**Robotic lawn mower for small gardens**

**Who and why**
- Owners of lawns up to 500 m² who want the grass kept short without doing it themselves.
- We are a consumer garden brand. The mower is made for us under contract and sold in DIY stores at about €500.

**Volume and cost**
- 20,000 a year.
- Ex-works cost no more than €200, without the charging station.

**Mowing**
- Keeps 500 m² cut, working up to ten hours a day.
- Runs one hour on a charge.
- Cuts at least 160 mm wide.
- Cutting height covers at least 30 to 50 mm, in four or more steps, set by hand without tools.
- Climbs a 25 % slope.
- Goes home when it rains. Controlled from a keypad and by Wi-Fi.

**Size and handling**
- At most 620 x 430 x 280 mm, to fit our carton and station.
- At most 8.5 kg.
- Carried in one hand; the carrying point takes 150 N.
- The owner changes blades with one common tool. A dealer changes the battery.

**Must work with our station**
- Boundary wire, as on our other mowers.
- Two sprung prongs, 44 mm apart and 145 mm above the ground, reach up to 45 mm behind the mower's nose and press with 5 N each.
- 25.2 V, 1.5 A.

**Environment**
- Outdoors from spring to autumn: sun, rain, wet clippings, fertiliser.
- Housing for the electrics to IPX5; owners will hose it.

**Safety**
- IEC 60335-2-107: it notices obstacles, lifting and tilting, and has a stop control on top.
- Blades stop within 2 s of a stop or a lift.

## Design

## What the lawn and the slope ask for

Four one-hour runs, with about two hours of charging between them, fit into ten hours. At 0.37 m/s and a 180 mm cut, one run sweeps 0.37 × 0.18 × 3,600 = about 240 m². A day gives 960 m², nearly twice the lawn, which random travel needs for its overlaps.

On a 25 % slope at the 8.5 kg limit, gravity takes 20 N and rolling in grass about 12 N (coefficient 0.15). On 200 mm wheels that is 32 × 0.1 / 2 = 1.6 N m each. If one wheel does all the work in a turn, it needs 3.2 N m.

For shocks I take four times the limit weight: 334 N on one castor, or 167 N on each rear wheel.

## Two driven wheels and two castors

Driving all four wheels would help grip, but it needs two more gearmotors, which a €200 cost cannot carry. Two driven rear wheels also steer the mower and turn it on the spot. A single nose castor would be cheaper still, but two, 144 mm apart, give a wider stance.

The cutter's axis lies 140 mm ahead of the axle, and the castor pivots 170 mm further on. A trailing castor sweeps a 70 mm radius, which clears the blade guard and stays behind the nose. The body comes out at 553 mm long.

## A sealed chassis under a floating shell

A fixed housing with a sprung front bumper would notice only frontal bumps, and lift would need castors that drop. Instead, one sealed chassis holds the drives and electrics, and the whole outer shell floats over it on four sprung rubber mounts. Magnets in the shell's nose and tail move over Hall sensors inside the chassis lid. One arrangement senses bumps and lifts, and neither wire nor lever crosses the seal.

The wheel openings leave about 6 mm fore and aft, so the shell may move 5 mm. At 0.37 m/s that is 14 ms, too short to brake in. Two rubber buffers therefore take the last 2 mm of a head-on bump. Four keepers under the chassis rim end the lift after 5.4 mm.

The stop button is hinged on the chassis lid, and the shell's plinth floats around it, so a bump cannot shift its magnet from its two sensors. The handle slides up 4 mm before it takes the weight, and its own magnet reports that.

## Wheel drives in line with the axle

The 430 mm width allows motor, gearbox and wheel on one line, which spares a bevel or worm stage. Each bought unit is 92 mm long, and 76 mm remains between the two. A 169:1 planetary gearbox turns 5,900 rpm into 35 rpm. It gives 2.5 N m rated and 4.5 N m peak, against the 1.6 and 3.2 needed.

The 8 mm stainless shaft runs in two 698 bearings, 11 mm apart between centres. On hard ground the tread's outer shoulder touches first, so 167 N there loads the outer one with 167 × 45 / 11 = 680 N, against a static rating of about 900 N. The shaft is stressed most at the hole for its drive pin: 167 × 19 / 18 = about 180 MPa, below the 240 MPa or so at which the steel yields. A landing on one wheel alone doubles both past their limits, so the model still needs a thicker shaft in larger bearings; the hole's notch effect and the nut's preload are to be worked out with them. A 3 mm cross pin drives a steel hub. At 4.5 N m its shear is 4,500 / 8 / 7.1 = 80 MPa. The wheel nut clamps steel on steel, so creeping plastic cannot loosen it.

## Four light blades, driven directly

A rigid bar blade would cut as wide, but it hits a stone with the whole rotor's inertia. Four hinged blades of about 2.4 g swing back instead. They reach a 180 mm circle at 2,800 rpm.

A belt would let the motor stand beside the disc and lower the body. The 280 mm height does not ask for that: with motor, disc and height screw on one axis, the crown is at 248 mm. So the 60 W motor drives the disc directly. A guard with an open front would let the grass reach the blades upright, but a hand or a child's foot as well. So a comb closes it all round, with gaps under 5 mm that keep out a child's fingers and toes.

## Cutting height in less than one turn

The motor hangs in a cup that slides 30 mm, sealed to the chassis by a rubber bellows. A single-start screw of 2 mm pitch would hold by itself but need 15 turns. A four-start screw of 36 mm lead needs 300°, so one knob can show all five heights.

Such a steep thread can run back. The 10 N carriage gives 10 × 0.036 / 2π = 0.06 N m. A sprung ball in the knob's notches resists with about 13 × 0.0175 = 0.23 N m before friction.

## Six cells and no more

The station's 25.2 V fixes six lithium cells in series. One string of 2.6 Ah cells would hold 56 Wh, against a budget of 55 W, and miss the hour once it had aged a little. A second string would double the time, but also the cell cost, so I keep one, of dearer 3.5 Ah cells of the same size. With a fifth of their capacity lost, 21.6 × 3.5 × 0.8 = 60 Wh remains for the 55 that an hour takes. The pack lies low behind the axle, above a screwed cover.

## Keeping water out

The lid presses a 3 mm silicone cord into a 2.25 mm deep groove, a squeeze of a quarter. Its twelve screws stand outside the seal, at most 126 mm apart. Lip seals close the wheel and cutter shafts, and O-rings the drive housings and the knob's journal. A membrane lets the housing breathe.

## Materials and tools for 20,000 a year

This volume pays for injection moulds, so functions go into mouldings wherever the shape allows it. ASA takes the sun on the top shell, deck, covers and lid. PP-GF30 resists fertiliser and stiffens the tub. PA6-GF30 serves for the bearing housings, the motor cup and the handle, which need its strength. The two covers snap onto moulded pivots, and windows under these pivots spare the deck's mould its slides.

The wheel hubs are sintered, because powder pressing forms their hexagon and pin seat without milling. Each castor stem is one bent 10 mm C45 rod, cheaper than a welded fork. The shafts and the cutter's hub are turned for true running. The blades are stamped from 420 stainless steel, hardened and ground.

## Leads that must move

The cutter's leads have a bow for the 30 mm of travel. The lid's looms have loops that let it stand 140 mm up while they are plugged in. The front looms run through clips beside the cutter's drum.

## Assembly and service

Switch and handle go into the tub first, then the finished drives, the contacts and the castors. The cutter goes in from above as one unit, then its drum and the main board. The lid closes the housing and takes the knob, the stop button and the shell mounts. Bellows, guard, disc, wheels and battery follow from outside. The finished shell is pressed onto its mounts, and its keepers are screwed in from below.

Blades come off with a 3 mm hex key, and their nuts stay in the disc. Six screws open the battery cover.

## Check against the brief

- **Lawn:** 960 m² swept a day by calculation; coverage to be tested.
- **Run time:** 82 minutes by calculation with a new pack, and 66 with a fifth of its capacity lost; to be tested. Both assume a mean 55 W, to be measured in grass, as the cutter alone takes 65 W at its rated 3 A. At 120 charges a month, how soon that fifth is lost is to be worked out.
- **Cut:** met, 180 mm wide and 25 to 55 mm high in five steps. Less grass may reach the blades upright through the comb, so how cleanly they cut is to be tested.
- **Slope:** torque met; grip on wet grass to be tested.
- **Size and mass:** met, 553 x 383 x 248 mm and 7.5 kg, within 620 x 430 x 280 mm and 8.5 kg.
- **Handle:** to be tested. By calculation 150 N gives about 8 MPa in its bar and 10 MPa in the posts, but the plates that the posts hang from are still to be worked out. The finger gap is only 23 mm, tight in gloves, so the bar must move back.
- **Station:** contact spacing met, 44 mm, and height, 120 to 156 mm around the prongs' 145. Their depth is met by calculation: they lie about 36 mm behind the nose, and 36 + 5 = 41 mm when the shell floats forward, within the prongs' 45. Only 5 mm further back, they would then be out of reach. The prongs' 5 N gives 5 × 25 / 2.1 = 60 MPa in the brass, which yields at about 100 even when soft. Docking and charging are to be tested.
- **Service:** met. The keypad, Wi-Fi, following the boundary wire and the return in rain are to be tested.
- **IPX5, outdoor life and blade stop:** to be tested, but after a lift by the chassis the blade stop is missed until the first change below is made.
- **IEC 60335-2-107:** not met until the first change below is made, as a lift by the chassis moves neither shell nor handle, and the disc may run on. The guard's closed front, also with a child's foot slid under its edge at the highest cut, and all the rest are to be tested.
- **Cost:** not costed; a priced parts list must show the €200 before release. The single cell string, bent stems, sintered hubs and snap-on covers serve it; the dearer cells add to it.

Three weak spots remain. The castors do not drop, so lift sensing rests on shell and handle alone. A landing on one rear wheel overloads its shaft and bearings. A 334 N blow also puts 334 × 70 / 87 = 270 MPa into the stem's lower clip groove before any notch effect, so a hard kerb strike may bend it; a thicker or hardened rod is to be worked out before release.

The model that follows does not have these changes yet, and they hold up its release:

- Let the castors drop when they are unloaded, and let a sensor at each stop the disc when the nose or the whole mower is lifted by its chassis. Their travel and sealing are to be worked out, the sensors add cost, and whether tilt stops the disc soon enough when only the tail is lifted is to be tested.
- Give the rear wheels thicker shafts in larger bearings, to bear a landing on one wheel.
- Move the handle's bar back, to make room for gloved fingers.
- Thicken or harden the castor stems against kerb strikes.

design.py (build123d, millimetres) builds the pieces and their assembly, and ends with product, the parts list, where each made piece names the folder of its shop programs. Its other words: bodies: what moves as one, the first standing still; joins: how the copies of a body hold; joints: a tree, each at 0 in the pose drawn; holds_by: the pair that keeps a setting, or hand, or load; flexible: thin and springy; stops: copies that meet at the end of a range; couples: gears, screws, belts and cables; followers: pushed along until they touch; rolls: how it runs on the floor; springs: their two ends; cables: drawn only; order: each copy with the way it comes from, and how far; show: about six seconds of the product at work; along: threaded on before the wire is fixed; in_place: wound, tied or threaded where it sits; yearly: how many are made in a year; spec: the ratings, loads, sizes and flows of such a product; turn: leaves its place by turning; drives: what moves each axis; unit: two parts of one bought reducer or screw. Part 1 of 4:

FILE: design.py
"""X forward, y left, z up; the origin is on the ground under the rear axle."""

import math
from functools import cache

from build123d import *


DRAFT = 1.0  # degrees, on mouldings where no other is given
FAR = 600  # beyond everything
SIDES = (-1, 1)  # right, left
CORNERS = (45, 135, 225, 315)
QUARTERS = (0, 90, 180, 270)

# Thread-forming screws: diameter, length, boss, pilot hole, clearance hole
LONG_D, LONG_L, LONG_BOSS, LONG_PILOT, LONG_HOLE = 3.9, 13, 8.2, 3.15, 4.4
SHORT_D, SHORT_L, SHORT_BOSS, SHORT_PILOT, SHORT_HOLE = 3.5, 10, 7.2, 2.8, 4.0
SMALL_D, SMALL_L, SMALL_BOSS, SMALL_PILOT, SMALL_HOLE = 2.9, 8, 6.0, 2.3, 3.2
SCREW_RING, GLAND = 1, (3.1, 0.75)  # face seals round screws through the housing: cord; their seat's bore over the screw's diameter, and its depth

# The skin. Outlines are left halves, from rear to front; a third number in a corner is its radius.
TOP_WALL, SKIRT_WALL, DECK_WALL, INSERT_WALL = 2.8, 2.8, 2.4, 1.5
SEAM_GAP = 0.5
ROOF_RADIUS, HUMP_RADIUS, BEVEL_SLOPE = 870, 650, 0.47
ROOF_ROWS = [(-170, 215), (-80, 224), (10, 231), (100, 234), (190, 232), (280, 221), (370, 198), (460, 163)]  # x, z at the crown
HUMP_ROWS = [(-88, 69, 235), (-30, 69, 241), (28, 68, 246), (86, 65, 248), (144, 60, 247), (202, 53, 242), (260, 42, 230), (318, 27, 206)]  # x, half width, z at the crown
FLANK_RINGS = [  # below the seam, at the seam, above the shoulder
    [(-142, 0, 150), (-141, 70, 150), (-135, 135, 150), (-119, 168, 150), (-70, 178, 170), (30, 181, 176), (130, 181, 177), (230, 179, 176), (310, 166, 170), (372, 134, 152), (424, 84, 132)],
    [(-128, 0, 187), (-127, 66, 187), (-120, 120, 187), (-106, 148, 189), (-62, 158, 194), (30, 163, 197), (130, 165, 198), (230, 163, 197), (305, 151, 191), (364, 119, 175), (414, 70, 155)],
    [(-113, 0, 228), (-112, 60, 228), (-106, 100, 225), (-92, 112, 223), (-54, 112, 223), (30, 114, 227), (130, 114, 231), (225, 103, 227), (292, 87, 220), (345, 68, 208), (396, 32, 188)],
]
NOSE_X, NOSE_Z, NOSE_RADIUS, NOSE_LEAN, NOSE_BAR = 386, 165, 420, 38, 12
ARCH_Y, ARCH_FOOT, ARCH_LEAN = 192, 50, 1.5
ARCH_LIP = [(124, 50), (122, 110), (116, 159), (73, 202), (0, 222), (-62, 204), (-105, 164), (-116, 112), (-118, 50)]  # x, z round the wheel
ARCH_ROOT = [(160, 50), (156, 110), (140, 168), (86, 210), (0, 226), (-74, 206), (-153, 181), (-151, 132), (-154, 50)]
ARCH_ROWS = [(192, 0), (180, 0.32), (162, 0.55), (138, 0.72), (108, 0.84), (74, 0.93), (38, 0.98), (0, 1)]  # y, share of the way from lip to root
OPENING_Z, OPENING_R = 103, 106
SEAM_LINE = [(0, 90), (88, 197, 4), (255, 197, 400), (332, 184, 120), (420, 152)]  # x, z between blue and black
TAIL_LINE = [(105, 140, 60), (180, 78)]  # y, z of the tail's lower edge
SKIRT_RINGS = [  # hem, ledge edge, ledge root, chamfer, above the seam
    [(50, 193, 30), (90, 193, 30), (122, 190, 30), (142, 185, 30), (175, 180, 30), (240, 178, 30), (305, 173, 30), (352, 156, 30), (383, 122, 30), (402, 62, 30), (404, 0, 30)],
    [(50, 188, 216), (84, 188, 178), (118, 186, 135), (138, 181, 118), (175, 177, 117), (240, 175, 118), (304, 170, 121), (350, 153, 124), (380, 119, 127), (398, 60, 128), (400, 0, 128)],
    [(58, 166, 230), (92, 166, 189), (124, 166, 143), (142, 166, 126), (175, 166, 126), (240, 165, 128), (302, 161, 131), (347, 146, 134), (374, 115, 135), (391, 58, 134), (393, 0, 134)],
    [(59, 165, 250), (94, 164, 222), (126, 164, 206), (146, 164, 201), (176, 164, 198), (240, 163, 192), (302, 159, 181), (346, 145, 168), (373, 114, 158), (390, 58, 156), (392, 0, 156)],
    [(60, 158, 262), (94, 158, 240), (126, 158, 224), (146, 158, 219), (176, 158, 216), (240, 157, 211), (300, 148, 204), (340, 131, 196), (364, 104, 188), (376, 53, 185), (378, 0, 185)],
]
HEM_LINE = [(60, 41), (128, 43, 15), (160, 60, 60), (420, 76)]  # x, z of the skirt's lower edge
RIB_X, RIB_Z, RIB_PITCH, RIB_WIDE, RIB_HIGH, RIB_RISE, RIB_SLANT = 184, 69, 14, 10, 2.0, 3.5, 10
RIB_SEAM = (1, 6, 3.5)  # the groove round the ribs: its depth, and its width behind and above them
CHARGE_SLOT = (48, 138, 152)  # half width, bottom, top
DECK_EDGE = [(-107, 0, 900), (-103, 99, 8), (75, 106, 800), (225, 87, 550), (345, 37, 8)]
DECK_GAP, DECK_SEAT, COVER_SINK = 0.5, 2.9, 0.4

# Hatch, keypad lid and stop button
LID_REAR, LID_FRONT, LID_HALF, LID_NOTCH = -66, 71, 97, (-51, 59)
LID_EDGE = [(-130, 112), (35, 112), (LID_FRONT, 65, 4)]
HATCH_REAR, HATCH_FRONT = 77, 201
HATCH_EDGE = [(HATCH_REAR, 63, 4), (99, 89, 3), (183, 75, 3), (HATCH_FRONT, 50, 4)]
COVER_GAP, SWING_GAP, FINGER_NOTCH = 0.8, 2.0, (7, 14)
LID_HINGE, HATCH_HINGE, PIVOT_D, PIVOT_PLAY = (60, 241), (191, 236.4), 4, 0.12
LUG_Y, LUG_WIDE, KNUCKLE, LUG_BRACE = 18, 2.8, 2.9, 11
COVER_RIB, JAW, FORK_AT, HOOK_AT, PIVOT_TIP, STIFFENERS_AT = (1.6, 42), 5.5, 1.8, 3, 4.4, (-5, 14)  # thickness and run; places outward from the lug
LID_OPENS, HATCH_OPENS = 92, 92
LID_CATCH, HATCH_CATCH, CATCH_Z, CATCH_MAGNET = (-40, 0), (94, 0), 226, (6, 3)
WELL_Z, LID_WELL, HATCH_WELL = 211, (-47, 70), 60  # floor; rear and half width; half width
# The stop button is hinged on the chassis; the deck's plinth floats round it
STOP_REAR, STOP_FRONT, STOP_HALF, STOP_TOP, STOP_HEM, STOP_WALL = -95, -57, 45, (233, 236), 205, 2.2
PLINTH_Z, PLINTH_WALL, PLINTH = 226, 2.2, [(-103.4, 0, 900), (-101.6, 55.5, 5), (-51.4, 55.5, 5)]
STOP_HINGE, STOP_PIN, STOP_PIN_HEAD, PIN_GRIP, STOP_TRAVEL = (-63, 213.5), (3, 98), (5, 1.4), 0.04, 8
CHEEK_Y, CHEEK_WIDE, STOP_TAB, STOP_WASHER, STOP_RESTS_Y = 47, 2.6, (-82, -52.5), (3.2, 12, 1), 32
STOP_POST, STOP_STEM, STOP_STEM_Z, STOP_SENSOR = (-80, 0), (-86, -24), 201, (-85, -24)
STOP_SPRING = (0.9, 11, 25, 37)  # wire, outside, fitted and free length

# What joins the shell, and what it floats on
DECK_SCREWS = [(-92, 72, 205.5), (25, 87, 213), (135, 76, 216), (303, 26, 202)]
SKIRT_SCREWS = [(125, 150, 190), (215, 149, 190), (292, 139, 183), (343, 108, 173)]
SKIRT_WINDOW = [(20, 139), (232, 137, 100), (302, 126, 40), (336, 94, 20), (368, 60, 30), (372, 0, 200)]
CUP_D, CUP_FLOOR = 10.5, 2.6
TOP_STUB = (217, 0, 229.4)  # where the sprue lands, under the deck
MOUNTS, MOUNT_EARS = [(-72, 87, 0), (260, 46, 90)], 18  # x, y, way of its ears
MOUNT_STANDOFF, MOUNT_WASHER = 2.4, (3.7, 11, 0.8)  # the screw seats on the standoff, and its washer squeezes the ear by a fifth
RESTS, REST_GAP = [(-39, 50)], 3  # the deck lands on them when a hand presses the shell down
SOCKET_Z, SOCKET_D, MOUNT_NECK, MOUNT_FOOT, MOUNT_ROOM, MOUNT_WALL = 204, 17, 10, 3, 25, 1.6
MOUNT_BARB, MOUNT_HEAD = 0.4, 9
MOUNT_SPRING = (0.9, 12, MOUNT_ROOM, 32)
BUMP, SWAY, LIFT = 5, 2.5, 1.0  # mm each way along and across; degrees about the rear mounts
BUFFER_Y, BUFFER_WIDE, BUFFER_NOSE, BUFFER_JAW, BUFFER_SQUEEZE = 38, 22, 10, (5, 4.5), 2  # two rubber buffers take the last of a head-on bump
KEEPERS, KEEPER_TOP, KEEPER_D, KEEPER_FOOT, KEEPER_Z, KEEPER_WALL, LEDGE = [(-48, 136), (235, 128)], 195, 13, 28, 140.2, 2.4, 22  # their feet catch under ledges of the tub
NOSE_MAGNET, TAIL_MAGNET, SENSE_Z, SENSE_MAGNET = (222, -25), (-39, 22), 202, (8, 3)

# The chassis
TUB_EDGE = [(-112, 118, 22), (190, 118, 80), (352, 88, 30)]
TUB_WALL, TUB_DRAFT, BOTTOM_Z, FLOOR_Z, RIM_Z, STEP_X = 3.2, 1.5, 48, 120, 150, 36
RIM_OUT, RIM_THICK, CORD, CORD_OUT, GROOVE = 6, 4.2, 3, 1.6, (3.8, 2.25)
RIM_SCREWS, RIM_WAYS = [(-122, 25), (-76, 128), (50, 128), (165, 128), (267, 114), (362, 48)], (180, 90, 90, 90, 80, 0)  # and the way that each ear faces
EAR, EAR_ROOT, EAR_GUSSET = [(-6, -9.5), (5.2, -7, 3), (5.2, 7, 3), (-6, 9.5)], -11, 14  # about its screw, x outward
LID_PEGS, PEG_D = [(140, 128)], 4  # locate the lid beside the height screw
LID_WALL, BRIM_Z, SPINE_Z, POD_Z, TOWER_Z, TOWER_D = 3, 172, 196, 218, 203, 56
SPINE, POD = (-105, 240, 64), (-26, 46, 54)  # rear, front, half width
HANDLE_AT, HANDLE_Z, HANDLE_DEEP, HANDLE_REAR, HANDLE_FRONT, HANDLE_LEG = (-130, 58), 132, 18, -149, -112.5, 16
HANDLE_POST, HANDLE_RISE, HANDLE_WASHER, HANDLE_MAGNET = 10, 4, (5.3, 15, 1.2), (-116, 126.5)  # it slides up its two posts when it is lifted
BAY, BAY_Z, BAY_SCREWS, BAY_EARS, BAY_GASKET = (-88, -15, 59), 74, [(-80, 72), (-23, 72)], 11.5, 1.7
NICHE, NICHE_Z, PACK_SOCKET, PANEL = (-86, -32, 12, 3, 44), 96, (-60, 44), 2  # for the pack's plug, a finger each side of it, and its slack; the wall that snap-in parts take
GASKET, GASKET_WINDOW, GASKET_SHEET, FOAM, GROMMET = (87, 132, 10), (75, 120, 4), 2.5, (56, 80, 3), (8, 10.5, 5)  # grommet: hole, outside, bore
CELL_D, CELL_L, CELLS, PACK_Z, PACK_THICK = 18.8, 68, 6, 48.4, 23.6
SWITCH_AT, SWITCH_HOLE, SWITCH_GASKET = (-52, -93), (19.2, 12.9), (1, 0.75)  # gasket: free and fitted
CONTACT_Y, CONTACT_X, CONTACT_TOP, CONTACT_WIDE, CONTACT_THICK, CONTACT_HEEL, CONTACT_SCREWS, CONTACT_HOLE = 22, 367, 156, 20, 0.8, 322, (328, 340), 3.4
CONTACT_SLEEVE, CONTACT_BOSS = (3.2, 4.5, 6), 8.6  # brass, from the contact to its terminal: no plastic lies in the clamp
ELECTRODES, ELECTRODE = [(-84 + side * 4.5, 49.5) for side in SIDES], (5.6, 2.4, 0.8, 35)  # head, its height, its rim's radius, shank
ELECTRODE_SOCKET, ELECTRODE_POST, ELECTRODE_Z = (2, 1.4), 6.4, 223  # their heads stand in the open, beside the stop button
VENT_AT, VENT_HOLE, VENT = (-12, 86), 8, (14, 0.3)  # lets the buzzer be heard and the housing breathe
FLOOR_RIBS, FLOOR_RIB_Y = (80, 110, 140, 170), (66, 115)
CLIP_AT, CLIP_BORE, CLIP_WALL, CLIP_REACH = (155, 98, 136), 8, 1.2, 10  # the P-clips of the front looms

# Boards: length, width, and holes about the middle
BOARD_THICK, BOARD_CORNER = 1.6, 2
MAIN_AT, MAIN_BOARD, MAIN_HOLES = (-20, 0, 131), (170, 190), [(-68, -88), (-68, 88), (68, -88), (68, 88), (68, 0), (-58, 0)]
DISPLAY_AT, DISPLAY_BOARD, DISPLAY_HOLES = (10, 0, 206.7), (62, 98), [(-26, -44), (-26, 44), (26, -44), (26, 44), (-5, -12), (-5, 12)]
LCD_X, LCD, WINDOW, PANE, WINDOW_THICK, FILM, FILM_SIZE, CORNER = 24, (26, 66, 5), (20, 58), (26, 64), 1.5, 0.2, (26, 92), 4
KEYS, KEY_HOLE = [(-8, y) for y in (-30, -15, 0, 15, 30)], 12
HALL_Z, HALL_BOARD, HALL_HOLES = 189.4, (18, 40), [(0, -16), (0, 16)]
PLUGS = {"right motor": (64, -58), "cutter": (78, -19), "cutter halls": (78, 1), "left motor": (64, 58), "display": (64, 20), "battery": (-54, 86), "switch": (-42, -86), "charge": (-38, 87),
         "right pickup": (54, -87), "left pickup": (54, 87), "nose hall": (41, -87), "tail hall": (-76, 38), "stop": (-68, -20), "rain": (-76, 52)}  # sockets on the main board
DISPLAY_PLUG, HALL_PLUG, PICKUP_PLUG = (12, 0), (2, 0), (-18, 5)
PICKUP_AT, PICKUP_BOARD, PICKUP_HOLES = (258, 56, 130), (46, 28), [(-19, -10), (19, 10)]

# Rear wheels; in these pieces z runs outward along the axle from the wheel's inner edge
AXLE_Z, WHEEL_Y, WHEEL_R, SPOKE_PHASE = 100, 151, 100, 102
RIM_R, RIM_WIDE, WEB_Z, HUB_Z, DISH_R, WHEEL_WALL = 92, 29, 11, 22, 70, 3
TYRE_WIDE, TYRE_LIP_R, TREAD_R, LUGS, TYRE_KEYS = 32, 86, 95.5, 24, 6
HEX_FLATS, HEX_FOOT, SLEEVE_D, HUB_PLAY, HUB_GRIP = 19, 6.5, 13, 0.1, 0.08  # the wheel's steel hub
CAP_Z, CAP_FLOOR, SPOKE_WIDE, SPOKE_ROOT, SPOKE_TIP, PEG_R = 34.6, 2.6, 15, (18, 10), (83, 16.5), 82.5
PEG_SLOT = (4.4, 3.6)  # in the wheel, radial, so that the cap can shrink and grow

# Drive units; here z runs outward from the tub's pad
PAD_Y, PAD_SCREW_R, SPIGOT_D, FLANGE_THICK = 130, 35, 44, 3
GEARBOX_D, GEARBOX_L, GEAR_FLANGE, GEAR_SCREW_R, WHEEL_MOTOR, GEAR_RATIO = 32, 46, 40, 16.5, (42, 46), 169
BEARING, BEARINGS_AT, SEAL, SEAL_AT = (8, 19, 6), (2, 13), (8, 20, 5), 21  # 698 bearings, DIN 3760 seal
BORE_GRIP, SEAT_GRIP, SEAL_GRIP = 0.06, 0.006, 0.2  # interference of the outer rings, the inner rings (k5) and the seals' rubber jackets
SHAFT_D, SHAFT_HEAD, SHAFT_FLAT, SHAFT_FROM, SHAFT_THREAD, SHAFT_END = 8, 10, 3.5, -12, 44, 58
CIRCLIP, DRIVE_PIN, DRIVE_PIN_HOLE = (7.6, 0.9), (3, 16), 2.98  # DIN 471 groove; ISO 8734
DRIVE_PIN_Z = WHEEL_Y - PAD_Y + WEB_Z - DRIVE_PIN[0] / 2

# Castors
CASTOR_AT, CASTOR_R, CASTOR_HALF, TRAIL, LEG_Y = (310, 72), 47.5, 16, 22, 36
CASTOR_WALL, CASTOR_PEG_R, CASTOR_BEARING, CASTOR_GRIP = 2.2, 32, (10, 19, 5), 0.2  # 6800 bearings
STEM_D, STEM_TOP, STEM_KNEE, STEM_SLOPE, STEM_BEND, STEM_END = 10, 154, 103, 75, 15, -21
CLIP_GROOVE = (9.6, 1.1)  # DIN 471
CASTOR_SOCKET, SOCKET_TOP, BUSH = 19, 148, (14, 8, 18, 1.5)  # bush: seat, its length, flange, its thickness

# Cutter, at the middle height of 40
CUTTER_X, CUT_Z, CUT_TRAVEL = 140, 40, 15
BLADE, BLADE_HOLE, BLADE_HOLES, BLADE_BEVEL, BLADE_LAND, BLADE_CORNER, BLADE_PIVOT_R = (35, 18, 0.6), 6.2, 16, 20, 0.05, 0.5, 64
SHOULDER, BLADE_SCREW_HEAD, BLADE_SCREW_L, BLADE_SCREW_SOCKET = (6, 1), (9.5, 2.6, 1), 9, (3, 2.2)
DISC_R, DISC_Z, DISC_WALL, HUB_FOOT, HUB_SCREW_R, HUB_SCREWS = 75, 41, 3, 50, 13, (60, 180, 300)
HUB_D, HUB_FLANGE, HUB_BOSS, HUB_HIGH, HUB_PILOT, SET_SCREW_Z = 36, 5, 18, 14, (12, 3), 9.5
GUARD_R, GUARD_Z, GUARD_WALL, GUARD_SCREW_R, GUARD_TEETH = 98, 61, 3, 30, 40
GUARD_GAP, END_WASHER = 5, (4.3, 12, 1)  # between the comb's teeth, at their tips; the washer under the hub
CUP_R, CUP_FOOT, CUP_TOP, CUP_WALL, CUP_BASE, CUP_DRAFT, CAP_SCREW_R, CUP_STOP_Z = 37.5, 69, 165, 2.4, 3, 0.52, 43.5, 154
CUT_MOTOR, CUT_SCREW_R = (57, 55), 20
COLLAR_R, COLLAR_BORE, COLLAR_FOOT = 41.4, 38.35, 108
DRUM_R, DRUM_FOOT, DRUM_ROOF, DRUM_WALL, DRUM_FLANGE, DRUM_SCREW_R, KEY_R, KEY_WIDE = 50.1, 131, 187, 2.5, 3, 58, 46, 4
LIFT_D, LIFT_DEPTH, LIFT_LEAD, LIFT_STARTS, LIFT_FOOT, LIFT_TOP, JOURNAL, LIFT_FLATS, NUT_THICK = 30, 2.1, 36, 4, 148, 214, 12, 7.6, 3
LIFT_NECK, TOWER_BEARING, END_PLAY = 15, 198.6, 0.4  # the screw runs in the lid alone; the drum stands 1 clear of it
RING_SEAT, JOURNAL_LEAD_IN, SEAT_LEAD_IN = (14.4, 2), (0.35, 1), (0.2, 0.6)  # for the knob's O-ring: bore and depth; radial and along, under 20 degrees
KNOB_R, KNOB_TOP, HEIGHTS, DETENT_R, DETENT_BALL, DETENT_DROP, DETENT_FLOOR = 25, 226, 5, 17.5, 5, 0.8, 192
DETENT_Z = TOWER_Z + 0.3 - DETENT_BALL / 2 + DETENT_DROP
DETENT_SPRING = (0.7, 4.8, DETENT_Z - 1.7 - DETENT_FLOOR, 10.5)  # 13 N: the knob holds 0.3 N m, against 0.07 from carriage and bellows
KNOB_TURN = CUT_TRAVEL / LIFT_LEAD * 360


# ---------------------------------------------------------------- features


def tan(degrees):
    return math.tan(math.radians(degrees))


def polar(radius, degrees, about=(0, 0)):
    return about[0] + radius * math.cos(math.radians(degrees)), about[1] + radius * math.sin(math.radians(degrees))


def both(spots):
    """Each place (x, y, ...) on the right and on the left."""
    return [(x, side * y, *rest) for x, y, *rest in spots for side in SIDES]


def symmetric(half):
    """A whole outline, anticlockwise, from its left half."""
    return [(x, -y, *rest) for x, y, *rest in half if y] + list(half[::-1])


def oblong(x0, x1, half, r=0, y=0):
    return [(x0, y - half, r), (x1, y - half, r), (x1, y + half, r), (x0, y + half, r)]


def outline(corners, inset=0.0, z=0.0):
    """A closed wire through corners (x, y, radius), anticlockwise, moved inward by inset."""
    spots = [Vector(c[0], c[1], z) for c in corners]
    bends, edges = [], []
    for k, corner in enumerate(corners):
        come, go = (spots[k] - spots[k - 1]).normalized(), (spots[(k + 1) % len(spots)] - spots[k]).normalized()
        turn = math.atan2(come.cross(go).Z, come.dot(go))
        inward = Vector(0, 0, 1).cross(come + go).normalized()
        tip = spots[k] + inward * (inset / math.cos(turn / 2))
        r = max(corner[2] - inset * math.copysign(1, turn), 0.3) if len(corner) > 2 and corner[2] else 0
        leg = r * abs(math.tan(turn / 2))
        bends.append((tip - come * leg, tip + inward * math.copysign(r / math.cos(turn / 2) - r, turn), tip + go * leg, r))
    for k, (start, middle, end, r) in enumerate(bends):
        assert (start - bends[k - 1][2]).dot(spots[k] - spots[k - 1]) > 0, f"no room for the radius at {corners[k]}"
        edges.append(Edge.make_line(bends[k - 1][2], start))
        if r:
            edges.append(Edge.make_three_point_arc(start, middle, end))
    return Wire(edges)


def stack(corners, *levels):
    """A solid through one outline at several levels (z, inset)."""
    return Solid.make_loft([outline(corners, inset, z) for z, inset in levels], ruled=True)


def prism(corners, z0, z1, inset=0.0, draft=DRAFT):
    """An outline drawn from z0 to z1, narrowing by its draft."""
    if not draft:
        return Solid.extrude(Face(outline(corners, inset, z0)), (0, 0, z1 - z0))
    return stack(corners, (z0, inset), (z1, inset + abs(z1 - z0) * tan(draft)))


def turned(*profile, at=(0, 0)):
    """A profile (r, z, fillet) turned about an upright axis."""
    return Solid.revolve(Plane.XZ * Face(outline(profile)), 360, Axis.Z).translate((at[0], at[1], 0))


def post(d, z0, z1, at=(0, 0), draft=DRAFT):
    """A round boss, d across at z0, narrowing toward z1 by its draft."""
    return turned((0, z0), (d / 2, z0), (d / 2 - abs(z1 - z0) * tan(draft), z1), (0, z1), at=at)


def pin(d, z0, z1, at=(0, 0)):
    """A straight round pin or hole."""
    return post(d, z0, z1, at, 0)


def boss(d, bore, tip, root, at=(0, 0), draft=0.55):
    """A screw boss with its pilot hole, d across at its tip."""
    flare = abs(root - tip) * tan(draft)
    return turned((bore / 2, tip), (d / 2, tip), (d / 2 + flare, root), (bore / 2 - flare, root), at=at)


def gland(d, face, way, at):
    """The seat of the O-ring round a screw, sunk from a face along way."""
    return pin(d + GLAND[0], face - way * 0.1, face + way * GLAND[1], at)


def ring(inside, outside, z0, z1, at=(0, 0)):
    return boss(outside, inside, z0, z1, at, 0)


def rib(a, b, thick, tip, root, draft=0.6):
    """A drafted rib from a to b in plan, so thick at its tip."""
    way = math.degrees(math.atan2(b[1] - a[1], b[0] - a[0]))
    return prism(oblong(0, math.dist(a[:2], b[:2]), thick / 2), tip, root, draft=-draft).rotate(Axis.Z, way).translate((a[0], a[1], 0))


def across(profile, y0=-FAR, y1=FAR, inset=0.0):
    """A side profile (x, z, radius) drawn straight across."""
    return Solid.extrude(Plane.XZ.offset(-y0) * Face(outline(profile, inset)), (0, y1 - y0, 0))


def cross_pin(d, xz, y0=-FAR, y1=FAR):
    return Solid.make_cylinder(d / 2, abs(y1 - y0), Plane((xz[0], min(y0, y1), xz[1]), z_dir=(0, 1, 0)))


def round_about(solid, angles):
    """Copies of a feature, turned about z."""
    return [solid.rotate(Axis.Z, angle) for angle in angles]


def evenly(count, first=0):
    return [first + k * 360 / count for k in range(count)]


def cut(*solids):
    add(list(solids), mode=Mode.SUBTRACT)


def keep(solid):
    add(solid, mode=Mode.INTERSECT)


def fair(points):
    """A cubic curve that these points pull into shape, closed by a line."""
    spans = len(points) - 3
    return Wire([Edge.make_bspline(points, [0] * 3 + list(range(spans + 1)) + [spans] * 3, 3), Edge.make_line(points[-1], points[0])])


def moved_in(rings, depth):
    """Rings of points, from the lowest up and anticlockwise, moved into the body by depth."""
    rings, moved = [[Vector(p) for p in points] for points in rings], []
    for i, points in enumerate(rings):
        moved.append([])
        for j, point in enumerate(points):
            along = sum(((points[k + 1] - points[k]).normalized() for k in (max(j - 1, 0), min(j, len(points) - 2))), Vector())
            below, above = (along.cross(rings[k + 1][j] - rings[k][j]).normalized() for k in (max(i - 1, 0), min(i, len(rings) - 2)))
            moved[-1].append(point - (below + above) * (depth / (1 + below.dot(above))))
    return moved


def banded(rings, depth, creased):
    """A body through U-shaped rings, creased at each or smooth through all, run on plumb to a flat floor and top."""
    rings = moved_in(rings, depth)
    floor, top = [Vector(p.X, p.Y, -10 - depth) for p in rings[0]], [Vector(p.X, p.Y, 300 - depth) for p in rings[-1]]
    if creased:
        return Solid.make_loft([fair(points) for points in (floor, *rings, top)], ruled=True)
    bands = [Shell.make_loft([fair(points) for points in run]) for run in ((floor, rings[0]), rings, (rings[-1], top))]
    return Solid(Shell([Face(fair(floor)), *(face for band in bands for face in band.faces()), Face(fair(top))])).fix()


def crowned(x, z, half, radius, foot_y, foot_z):
    """A section across the body: a crowned top on two straight sides."""
    left, right = (x, half, z - half**2 / 2 / radius), (x, -half, z - half**2 / 2 / radius)
    sides = Wire.make_polygon([right, (x, -foot_y, foot_z), (x, foot_y, foot_z), left], close=False)
    return Wire([Edge.make_three_point_arc(left, (x, 0, z), right), *sides.edges()])


# ---------------------------------------------------------------- the skin: each body at a depth under its surface


@cache
def roof(depth):
    """All below the crowned surface that shoulder and deck share."""
    return Solid.make_loft([crowned(x, z - depth, 215 + depth, ROOF_RADIUS, 215 + depth, -30 - depth) for x, z in ROOF_ROWS])


@cache
def hump(depth):
    """The bevelled rise down the middle of the deck."""
    rows = [(x, z - depth, half - depth / 4, 56 + 2 * depth) for x, half, z in HUMP_ROWS]
    return Solid.make_loft([crowned(x, z, half, HUMP_RADIUS, half + run, z - half**2 / 2 / HUMP_RADIUS - run * BEVEL_SLOPE) for x, z, half, run in rows])


@cache
def shoulders(depth):
    """The blue slopes and the roof between them."""
    rings = [points[:0:-1] + [(x, -y, z) for x, y, z in points] for points in FLANK_RINGS]
    return banded(rings, depth, creased=False) & roof(depth)


def nose(depth):
    """All behind the steep facet at the front."""
    r = lambda z: NOSE_RADIUS - depth / math.cos(math.radians(NOSE_LEAN)) - (z - NOSE_Z) * tan(NOSE_LEAN)
    return turned((0, -50), (r(-50), -50), (r(320), 320), (0, 320)).rotate(Axis.Z, 180).translate((NOSE_X - NOSE_RADIUS, 0, 0))


@cache
def arches(depth):
    """Both wheel arches and the ledge that joins them round the tail."""
    rows = ARCH_ROWS[:-1] + [(-y, share) for y, share in ARCH_ROWS[::-1]]
    rings = [[(a[0] + (b[0] - a[0]) * share, y, a[1] + (b[1] - a[1]) * share) for a, b in zip(ARCH_LIP, ARCH_ROOT)] for y, share in rows]
    leaning = lambda p, y: Vector(p.X, y / ARCH_Y * (ARCH_Y - depth - (p.Z - ARCH_FOOT) * tan(ARCH_LEAN)), p.Z)
    return Solid.make_loft([fair([leaning(p, y) for p in points]) for (y, _), points in zip(rows, moved_in(rings, depth))])


def below_seam(lift=0.0):
    return across([(0, -60), (FAR, -60), (FAR, SEAM_LINE[-1][1]), *SEAM_LINE[::-1]], inset=-lift)


def wheel_opening(more=0.0):
    foot, head = OPENING_R + 2.5, OPENING_R - 1
    return across([(-foot, -60), (foot, -60), (head, OPENING_Z + OPENING_R, head - 0.5), (-head, OPENING_Z + OPENING_R, head - 0.5)], inset=-more)


def below_tail(lift=0.0):
    tip = TAIL_LINE[-1][1]
    profile = [(-250, -60), (250, -60), (250, tip), *TAIL_LINE[::-1], *((-y, *rest) for y, *rest in TAIL_LINE), (-250, tip)]
    return Solid.extrude(Plane.YZ.offset(-FAR) * Face(outline(profile, -lift)), (FAR - 20, 0, 0))


def below_hem(lift=0.0):
    return across([(-FAR, HEM_LINE[0][1]), (-FAR, -60), (FAR, -60), (FAR, HEM_LINE[-1][1]), *HEM_LINE[:0:-1]], inset=-lift)


def cup(d, spot, depth):
    """A round pocket that opens upward from its floor at spot, with depth of wall round it."""
    return post(d + 2 * depth, spot[2] - depth * CUP_FLOOR / TOP_WALL, 262, spot, -DRAFT)


@cache
def top_body(depth):
    """The blue top, with the deck's seat and its pockets."""
    pockets = [cup(CUP_D, spot, depth) for spot in both(DECK_SCREWS)]
    pockets += [cup(SOCKET_D, (x, y, SOCKET_Z), depth) for x, y, _ in both(MOUNTS)]
    pockets += [cup(SENSE_MAGNET[0] + 0.2, (*NOSE_MAGNET, SENSE_Z), depth)]
    seat = prism(symmetric(DECK_EDGE), 180, 260, -depth, 0) - roof(DECK_SEAT + depth)
    facet = nose(INSERT_WALL + depth * 0.8) if depth else nose(0)
    return ((shoulders(depth) & facet) + arches(depth)) - seat - pockets


def insert_zone(side, inset=0.0):
    """In plan, where one corner insert lies."""
    return prism(oblong(300, 420, 80, y=side * (80 + NOSE_BAR / 2)), 150, 230, inset, 0)


def make_top_shell():
    well_rear, well_half = LID_WELL[0] - 4, LID_WELL[1] + 4
    window = [(PLINTH[0][0] - 1, *PLINTH[0][1:]), (PLINTH[1][0] - 1, PLINTH[1][1] + 2, 6), (well_rear, PLINTH[1][1] + 2, 3), (well_rear, well_half, 3), (HATCH_REAR + 20, well_half, 6), (HATCH_REAR + 32, HATCH_WELL + 4, 6), (HATCH_FRONT + 7, HATCH_WELL + 4, 8)]
    neck = MOUNT_NECK / 2
    sockets = [turned((0, SOCKET_Z - 3), (neck + 1.2, SOCKET_Z - 3), (neck, SOCKET_Z - 1.4), (neck, SOCKET_Z + 1), (0, SOCKET_Z + 1), at=spot) for spot in both(MOUNTS)]
    holes = [pin(LONG_HOLE, z - 5, z + 1, (x, y)) for x, y, z in both(DECK_SCREWS)]
    bosses = Compound([boss(LONG_BOSS, LONG_PILOT, z, 225, (x, y)) for x, y, z in both(SKIRT_SCREWS + [(*spot, KEEPER_TOP) for spot in KEEPERS])]) & (shoulders(TOP_WALL / 2) + arches(TOP_WALL / 2))
    with BuildPart() as part:
        add(top_body(0))
        cut(*(insert_zone(side) - nose(INSERT_WALL + 0.05) for side in SIDES))
        cut(top_body(TOP_WALL))
        cut(below_seam(SEAM_GAP) + wheel_opening() + below_tail(), prism(symmetric(window), 200, 260, draft=0), *holes, *sockets)
        add([bosses, post(6, TOP_STUB[2] - 4, TOP_STUB[2], TOP_STUB, 3)])
    return part.part


def corner_insert(side):
    """A lens in the nose facet; its edges stand square to it."""
    facet = max((shoulders(0) & insert_zone(side, 0.2) & nose(0)).faces().filter_by(GeomType.CONE), key=lambda face: face.area)
    lean = math.radians(NOSE_LEAN)
    with BuildPart() as part:
        add(Solid.extrude(facet, Vector(math.cos(lean), 0, math.sin(lean)) * -2 * INSERT_WALL))
        cut(nose(INSERT_WALL), below_seam(SEAM_GAP))
    return part.part


def make_right_insert():
    return corner_insert(-1)


def make_left_insert():
    with BuildPart() as part:
        add(corner_insert(-1))
        mirror(about=Plane.XZ, mode=Mode.REPLACE)
    return part.part


@cache
def skirt_body(depth):
    """The black lower body, with the pockets for the top's bosses."""
    pockets = [cup(CUP_D, spot, depth) for spot in both(SKIRT_SCREWS)]
    return (banded([symmetric(points) for points in SKIRT_RINGS], depth, creased=True) & below_seam(-depth)) - pockets


def rib_level(k, x):
    return RIB_Z + k * RIB_PITCH + (x - RIB_X) * tan(RIB_RISE)


def rib_start(z):
    return RIB_X + (z - RIB_Z + RIB_WIDE / 2) * RIB_SLANT / RIB_PITCH


def bumper_rib(k):
    """One of the three ribs that wrap round the nose."""
    level = lambda p: rib_level(k, p.X)
    rings = []
    for up, out in ((-RIB_WIDE / 2 - 0.5, -1.6), (1.2 - RIB_WIDE / 2, RIB_HIGH), (RIB_WIDE / 2 - 2, RIB_HIGH), (RIB_WIDE / 2 + 1.5, -1.6)):
        on_band = [a + (b - a) * ((level(a) + up - a.Z) / (b.Z - a.Z)) for a, b in zip(*moved_in([symmetric(points) for points in SKIRT_RINGS[:2]], -out))]
        rings.append(fair([Vector(p.X, p.Y, level(p) + up) for p in on_band]))
    return Solid.make_loft(rings, ruled=True) & across([(rib_start(40), 40), (FAR, 40), (FAR, 140), (rib_start(140), 140)])


def bumper_seam():
    """A groove that rises from the hem behind the ribs, and runs round the nose above them."""
    deep, behind, above = RIB_SEAM

    def field(back, up, corner, end):
        knee = rib_start(rib_level(2, RIB_X) + up) - back
        return across([(rib_start(40) - back, 40), (end, 40), (end, rib_level(2, end) + up), (knee, rib_level(2, knee) + up, corner)], -end, end)

    return field(behind, RIB_WIDE / 2 + above, 8, FAR - 1) - field(-1, 0, 0, FAR) - skirt_body(deep)


def make_lower_body():
    half, bottom, top = CHARGE_SLOT
    with BuildPart() as part:
        add(skirt_body(0))
        cut(bumper_seam())
        add([bumper_rib(k) for k in range(3)])
        cut(skirt_body(SKIRT_WALL))
        cut(wheel_opening(), below_hem())
        cut(prism(symmetric(SKIRT_WINDOW), 150, 210, draft=0))
        cut(Plane.YZ * prism(oblong(-half, half, (top - bottom) / 2, 3, (top + bottom) / 2), 380, 400, draft=-2))
        cut(*(pin(LONG_HOLE, z - 5, z + 1, (x, y)) for x, y, z in both(SKIRT_SCREWS)))
    return part.part


def cover_bed(edge, front, well, depth):
    """The room of one cover in the deck, and the well under it."""
    edge = [(x + (SWING_GAP - COVER_GAP) * (x == front), *rest) for x, *rest in edge]
    bed = prism(symmetric(edge), 250, 200, -COVER_GAP - 0.2 - depth, 0.6)
    return bed - (roof(COVER_SINK + depth) - prism(well, WELL_Z - depth, 262, -depth, -DRAFT))


@cache
def deck_body(depth):
    lid_bed = cover_bed(LID_EDGE, LID_FRONT, oblong(LID_WELL[0], 100, LID_WELL[1], 6), depth)
    hatch_bed = cover_bed(HATCH_EDGE, HATCH_FRONT, oblong(50, 230, HATCH_WELL), depth)
    body = (roof(depth) + hump(depth)) - lid_bed - hatch_bed - cup(SENSE_MAGNET[0] + 0.2, (*TAIL_MAGNET, SENSE_Z), depth)
    return body if depth else body + prism(symmetric(PLINTH), 214, PLINTH_Z, -PLINTH_WALL - 0.2)


def hinge_lug(hinge, y, wall):
    """A braced stalk that springs sideways, its foot tied to the well's front wall. The open cover stops on its front face."""
    (x, z), root = hinge, WELL_Z - 1
    profile = [(x - KNUCKLE - (z - root) * tan(LUG_BRACE), root), (x + KNUCKLE + (z - root) * tan(1.5), root), (x + KNUCKLE, z + KNUCKLE, KNUCKLE - 0.2), (x - KNUCKLE, z + KNUCKLE, KNUCKLE - 0.2)]
    return (across(profile) & prism(oblong(x - 10, x + 10, LUG_WIDE / 2, y=y), z + KNUCKLE + 1, root - 1, draft=-0.6)) + rib((x, y), (wall + 1, y), 2, WELL_Z + 10, root)


def hinge_pivot(hinge, side):
    """On the outer face of a lug. Its top is a ramp: a cover that is pressed down bends the lug 1.4 aside, and snaps over it"""
    (x, z), r, tip = hinge, PIVOT_D / 2, LUG_Y + PIVOT_TIP
    ramp = Pos(x, side * tip, z) * Rot(side * 35, 0, 0) * Solid.make_box(2 * PIVOT_D, PIVOT_D, PIVOT_D, Plane((-PIVOT_D, (side - 1) * r, 0)))
    return cross_pin(PIVOT_D, hinge, side * LUG_Y, side * tip) - ramp


def pivot_windows(more=0.0):
    """Under each pivot, down through the well's floor: they spare the mould its slides."""
    r, face = PIVOT_D / 2 + 0.1, LUG_Y + LUG_WIDE / 2
    return [prism(oblong(x - r, x + r, r, y=side * (face + r)), z, WELL_Z - DECK_WALL - 1, -more, -0.6) for x, z in (LID_HINGE, HATCH_HINGE) for side in SIDES]


def magnet_post(spot, tip, root):
    """A hollow post with a catch magnet's seat in its tip."""
    d, thick = CATCH_MAGNET[0] + 0.2, CATCH_MAGNET[1]
    way = math.copysign(1, root - tip)
    flare = abs(root - tip) * tan(0.6)
    return turned((d / 2, tip), (d / 2 + 1.8, tip), (d / 2 + 1.8 + flare, root), (d / 2 - 0.7 - flare, root), (d / 2 - 0.7, tip + way * thick), (d / 2, tip + way * thick), at=spot)


POD_GAP = BUMP - (WELL_Z - DECK_WALL - SPINE_Z) * tan(TUB_DRAFT)
BUFFER_X = POD[1] + POD_GAP - BUFFER_SQUEEZE + BUFFER_NOSE  # the edge that a buffer sits on


def make_deck():
    bosses = Compound([boss(LONG_BOSS, LONG_PILOT, z, 240, (x, y)) for x, y, z in both(DECK_SCREWS)]) & roof(DECK_WALL * 0.7)
    lugs = [hinge_lug(hinge, side * LUG_Y, front + SWING_GAP) for hinge, front in ((LID_HINGE, LID_FRONT), (HATCH_HINGE, HATCH_FRONT)) for side in SIDES]
    catches = [magnet_post(spot, CATCH_Z, WELL_Z - 1) for spot in (LID_CATCH, HATCH_CATCH)]
    pointer = prism([(CUTTER_X + KNOB_R + 15, 2), (CUTTER_X + KNOB_R + 8, 0), (CUTTER_X + KNOB_R + 15, -2)], WELL_Z - 1, WELL_Z + 0.8, draft=0)
    windows = [prism(oblong(POD[0] - POD_GAP, POD[1] + POD_GAP, POD[2] + SWAY, 5), 200, WELL_Z + 2, draft=0)]  # its edges are the shell's last stop, on the keypad's pod
    windows += [prism(oblong(POD[1], BUFFER_X, BUFFER_WIDE / 2 + 0.2, y=side * BUFFER_Y), 200, WELL_Z + 2, draft=0) for side in SIDES]
    windows += [prism(oblong(CUTTER_X - KNOB_R - BUMP - 1, CUTTER_X + KNOB_R + BUMP + 1, KNOB_R + 4, KNOB_R), 200, WELL_Z + 2, draft=0)]
    windows += [prism(symmetric(PLINTH), 214, PLINTH_Z + 2, 0.1, -DRAFT)]
    with BuildPart() as part:
        add(deck_body(0))
        keep(prism(symmetric(DECK_EDGE), 190, 260, DECK_GAP, 0))
        cut(deck_body(DECK_WALL))
        add([bosses, *lugs, *catches, pointer])
        cut(*windows, *pivot_windows())
        add([hinge_pivot(hinge, side) for hinge in (LID_HINGE, HATCH_HINGE) for side in SIDES])
    return part.part


def make_bump_buffer():
    """Its jaws grip the edge of the deck's window, which lies at x = 0"""
    (long, thick), slot = BUFFER_JAW, DECK_WALL / 2 - 0.1
    half = DECK_WALL / 2 + thick
    with BuildPart() as part:
        add(prism(symmetric([(-BUFFER_NOSE, half, 1.5), (long, half, 0.5), (long, slot + 0.5), (long - 1, slot), (0, slot)]), 0, BUFFER_WIDE, draft=0))
    return part.part


def hook_room(hinge, side, more=0.0):
    """The slot that opens forward in a cover's hinge rib."""
    (x, z), r = hinge, PIVOT_D / 2 + PIVOT_PLAY
    ends = sorted(side * (LUG_Y + at) for at in (HOOK_AT - 0.05, HOOK_AT + COVER_RIB[0] + 3))
    return across([(FAR, z - r - 0.15), (FAR, z + r + 0.15), (x + 12, z + r + 0.15), (x - r, z + r, 1), (x - r, z - r, 1), (x + 12, z - r - 0.15)], *ends, inset=-more)


def cover_fittings(hinge, catch):
    """Under a cover: the catch's post, stiffeners, and a rib for each pivot. Its eye is a fork that opens downward, beside a hook that opens forward."""
    (x, z), (thick, run) = hinge, COVER_RIB
    r = PIVOT_D / 2 + PIVOT_PLAY
    foot = z - r - JAW
    web = across([(x - run, 246), (x - 6, foot), (x + 5, foot), (x + 9, z + 2.6), (x + 9, 252), (x - run, 252)])
    blade = lambda rear, y, wide: web & prism(oblong(x - rear, x + 10, wide / 2, y=y), foot - 0.5, 253, draft=-0.6)
    ribs = [blade(run + 1, side * (LUG_Y + at), thick) for side in SIDES for at in STIFFENERS_AT]
    for side in SIDES:
        eye = blade(run + 1, side * (LUG_Y + HOOK_AT + thick / 2), thick) + blade(5, side * (LUG_Y + FORK_AT + thick / 2), thick)
        fork = prism(oblong(x - r, x + r, 2, y=side * (LUG_Y + HOOK_AT - 2)), z + r, foot - 1, draft=-0.6)
        ribs.append(eye - fork - hook_room(hinge, side))
    return Compound([*ribs, magnet_post(catch, CATCH_Z, 250)]) & hump(DECK_WALL / 2)


def lid_body(depth):
    return hump(depth) & across([(LID_REAR - 4, 195), (100, 195), (100, 260), (LID_REAR + 6, 260)], inset=depth)


def make_keypad_lid():
    with BuildPart() as part:
        add(lid_body(0))
        keep(prism(symmetric(LID_EDGE), 200, 262, draft=0))
        keep(prism(oblong(-100, 100, LID_HALF), 199, 263, draft=0))
        cut(lid_body(DECK_WALL))
        cut(roof(0.1))
        cut(prism(oblong(-100, *LID_NOTCH, 3), 200, 260, draft=-DRAFT, inset=0.4))
        add(cover_fittings(LID_HINGE, LID_CATCH))
    return part.part


def make_hatch():
    deep, half = FINGER_NOTCH
    with BuildPart() as part:
        add(hump(0))
        keep(prism(symmetric(HATCH_EDGE), 210, 262, draft=0))
        cut(hump(DECK_WALL))
        cut(prism(oblong(HATCH_REAR - 10, HATCH_REAR + deep, half, 5), 235, 260, draft=0))
        add(cover_fittings(HATCH_HINGE, HATCH_CATCH))
    return part.part


def stop_body(depth):
    edge = oblong(STOP_REAR, STOP_FRONT, STOP_HALF, 5)
    rise = math.degrees(math.atan2(STOP_TOP[1] - STOP_TOP[0], STOP_FRONT - STOP_REAR))
    slope = Pos(STOP_REAR, 0, STOP_TOP[0]) * Rot(0, -rise, 0) * Pos(-STOP_REAR, 0, 0)
    crown = stack(oblong(STOP_REAR, STOP_FRONT, STOP_HALF, 5), (-50, depth - 8), (-3.4 - depth / 2, depth - 1), (-1.2 - depth * 0.7, depth + 0.9), (-depth, depth + 3))
    return prism(edge, 196 - depth, 240, depth - 0.3) & (slope * crown)


def make_stop_button():
    """Its tab rises against a washer on the lid; its rear edge comes down on two ribs. The magnet's south pole faces the sensors."""
    seat, (x, y) = SPINE_Z + STOP_SPRING[2], STOP_TAB
    inside = [boss(SMALL_BOSS, SMALL_HOLE, seat - 5, 238, STOP_POST), magnet_post(STOP_STEM, STOP_STEM_Z, 238)]
    inside += [rib(polar(2.2, a, STOP_POST), polar(6.5, a, STOP_POST), 1.3, seat, 238) for a in QUARTERS]
    tab = prism([(x - 7.5, y - 7, 5), (x + 7.5, y - 7, 5), (x + 7.5, 1 - STOP_HALF), (x - 7.5, 1 - STOP_HALF)], STOP_HEM, STOP_HEM + STOP_WALL)
    with BuildPart() as part:
        add(stop_body(0))
        cut(stop_body(STOP_WALL), pin(FAR, 100, STOP_HEM))
        add([tab, *(feature & stop_body(STOP_WALL / 2) for feature in inside)])
        cut(cross_pin(STOP_PIN[0] + 0.25, STOP_HINGE), prism(oblong(x - 5.4, x + 4, 3.8, 3.5, y), STOP_HEM - 1, STOP_HEM + 4, draft=0))
    return part.part


def make_stop_pin():
    """Knurled under its head, where it is pressed into the lid's cheek"""
    (d, long), (head, high) = STOP_PIN, STOP_PIN_HEAD
    with BuildPart() as part:
        add(turned((0, -long), (d / 2 - 0.3, -long), (d / 2, 0.6 - long), (d / 2, 0), (head / 2, 0), (head / 2, high), (0, high)))
    return part.part


def make_shell_keeper():
    """A hollow post, screwed under the top shell from inside; its foot ends the shell's lift"""
    top, r = KEEPER_TOP, KEEPER_D / 2
    narrow, under, bore = (top - KEEPER_Z) * tan(0.6), KEEPER_Z - KEEPER_WALL, r - 2
    with BuildPart() as part:
        add(turned((bore, under), (KEEPER_FOOT / 2, under), (KEEPER_FOOT / 2, KEEPER_Z), (r, KEEPER_Z, 1), (r - narrow, top, 0.8), (LONG_HOLE / 2, top),
                   (LONG_HOLE / 2, top - CUP_FLOOR), (bore - narrow, top - CUP_FLOOR)))
    return part.part


MOUNT_FOLDS = [(9, MOUNT_FOOT + 1), (12, 8.5), (9, 13), (12, 17.5), (9, 22)]


def mount_hollow(more=0.0):
    """Inside a mount: the spring's room, and the bore that lets its head give way."""
    bore, neck = MOUNT_NECK / 2 - 1.8 + more, SOCKET_Z - BRIM_Z
    folds = [(r - MOUNT_WALL + more, z) for r, z in MOUNT_FOLDS]
    return turned((0, -1), (folds[0][0], -1), *folds, (6.6 + more, MOUNT_ROOM + more), (bore, MOUNT_ROOM + more), (bore, neck + 2), (bore - 1.6, neck + MOUNT_HEAD - 2 + more), (0, neck + MOUNT_HEAD - 2 + more))


def make_shell_mount():
    """A rubber bellows with a long, hollow, lightly barbed head: about 8 N put it through its socket, and the keepers hold the shell"""
    neck, r = SOCKET_Z - BRIM_Z, MOUNT_NECK / 2
    shoulder = neck - CUP_FLOOR
    head = [(r, shoulder), (r, neck), (r + MOUNT_BARB, neck), (r + MOUNT_BARB, neck + 0.8), (r - 1.8, neck + MOUNT_HEAD, 1), (0, neck + MOUNT_HEAD)]
    with BuildPart() as part:
        with BuildSketch():
            SlotOverall(2 * MOUNT_EARS + 14, 14)
            Circle(12)
        extrude(amount=MOUNT_FOOT)
        add(turned((0, 1), (9, 1), *MOUNT_FOLDS, (10, shoulder - 3), (10, shoulder), *head))
        cut(mount_hollow())
        with GridLocations(2 * MOUNT_EARS, 0, 2, 1):
            Hole(SHORT_BOSS / 2)
    return part.part


# ---------------------------------------------------------------- the chassis

CUTTER = (CUTTER_X, 0)
DETENT = polar(DETENT_R, 180, CUTTER)
DRIVE_PLACES = {side: Pos(0, side * PAD_Y, AXLE_Z) * Rot(-90 * side, 0, 0) for side in SIDES}
MOUNT_PLACES = [Pos(x, y, BRIM_Z) * Rot(0, 0, way) for x, y, way in both(MOUNTS)]
MOUNT_SCREWS = [polar(side * MOUNT_EARS, way, (x, y)) for x, y, way in both(MOUNTS) for side in SIDES]
DRUM_SCREWS = [polar(DRUM_SCREW_R, a, CUTTER) for a in CORNERS]
HALL_PLACES = [NOSE_MAGNET, TAIL_MAGNET]
RIM_EARS = [Pos(x, side * y) * Rot(0, 0, side * way) for (x, y), way in zip(RIM_SCREWS, RIM_WAYS) for side in SIDES]
PEG_EARS = [Pos(x, side * y) * Rot(0, 0, side * 90) for x, y in LID_PEGS for side in SIDES]
MAIN_SCREWS = [(MAIN_AT[0] + x, y) for x, y in MAIN_HOLES]
DISPLAY_SCREWS = [(DISPLAY_AT[0] + x, y) for x, y in DISPLAY_HOLES]
HALL_SCREWS = [(x + dx, y + dy) for x, y in (STOP_SENSOR, *HALL_PLACES) for dx, dy in HALL_HOLES]
PICKUP_SCREWS = [(x + dx, y + dy) for x, y, _ in both([PICKUP_AT]) for dx, dy in PICKUP_HOLES]
CONTACT_BOLTS = both([(x, CONTACT_Y) for x in CONTACT_SCREWS])
DECK_Z, BAY_MIDDLE = FLOOR_Z + TUB_WALL, (BAY[0] + BAY[1]) / 2
BAY_BOLTS = [*both(BAY_SCREWS), (BAY[0] - BAY_EARS, 0), (BAY[1] + BAY_EARS, 0)]
CONTACT_SEAT, ELECTRODE_SEAT, HANDLE_FOOT = FLOOR_Z + CONTACT_SLEEVE[2], SPINE_Z - LID_WALL, HANDLE_Z - HANDLE_DEEP

PACK_SOCKET_PLACE = Pos(*PACK_SOCKET, NICHE_Z) * Rot(0, 0, -90)  # its latch faces along the niche
PACK_WIDE = CELLS * (CELL_D - 0.2) + 0.2


def tub_body(depth):
    """Deep between the wheels, raised over cutter and castors, with the battery's bay and the rear posts let into it."""
    lean = lambda z: (RIM_Z - z) * tan(TUB_DRAFT) + depth
    top, knee = RIM_Z + depth, BOTTOM_Z + 6 + depth * 0.4
    body = stack(symmetric(TUB_EDGE), (top, lean(top)), (knee, lean(knee)), (BOTTOM_Z + depth, lean(knee) + 6 - depth * 0.6))
    step = across([(STEP_X - 1, 0), (FAR, 0), (FAR, FLOOR_Z), (STEP_X + 2.2, FLOOR_Z, 5)], inset=-depth)
    bay = prism(oblong(*BAY, 4), BOTTOM_Z - 1, BAY_Z + depth, -depth - 0.5)
    towers = [post(9 + 2 * depth * 0.75, BOTTOM_Z - 1, MAIN_AT[2] - 12 + depth, spot) for spot in MAIN_SCREWS if spot[0] < STEP_X]
    niche = prism(oblong(*NICHE), BAY_Z - 1, NICHE_Z + depth, -depth)
    return body - step - bay - niche - towers


def panel_pockets(more=0.0):
    """Inside the tub, they thin its wall for the main switch and the pack's socket."""
    return [prism(oblong(x - long, x + long, half, 2, y), z + PANEL - more, z + TUB_WALL + 1, -more, -DRAFT) for (x, y), z, long, half in ((SWITCH_AT, BOTTOM_Z, 12.5, 9), (PACK_SOCKET, NICHE_Z, 7, 7.5))]


def tub_ear():
    """A rim screw's boss under its plate, tied to the wall by two gussets."""
    gussets = [rib((EAR_ROOT - 1, y), (-1, y), 1.8, RIM_Z - EAR_GUSSET + 0.5, RIM_Z - 1) for y in (-2.7, 2.7)]
    return prism(EAR, RIM_Z, RIM_Z - TUB_WALL) + post(LONG_BOSS + 0.4, RIM_Z, RIM_Z - EAR_GUSSET) + gussets


def handle_post(spot):
    """It hangs from a plate behind the rim; the lifted handle bears on its ribs."""
    (x, y), stop = spot, HANDLE_Z + HANDLE_RISE
    ribs = [rib((x, y), (TUB_EDGE[0][0] + 2, y), 2.2, stop, RIM_Z - 1), rib((x, y - 8), (x, y + 8), 1.8, stop, RIM_Z - 1)]
    return prism(oblong(x - 7, TUB_EDGE[0][0] - 4, 9.5, 3, y), RIM_Z, RIM_Z - TUB_WALL) + post(HANDLE_POST, HANDLE_FOOT, RIM_Z - 1, spot, -0.55) + ribs


def keeper_ledge(x, y):
    edge = abs(y) - KEEPER_D / 2 - SWAY
    return prism(oblong(x - LEDGE / 2, x + LEDGE / 2, 4, 2, math.copysign(edge - 4, y)), RIM_Z, RIM_Z - RIM_THICK + 0.1)
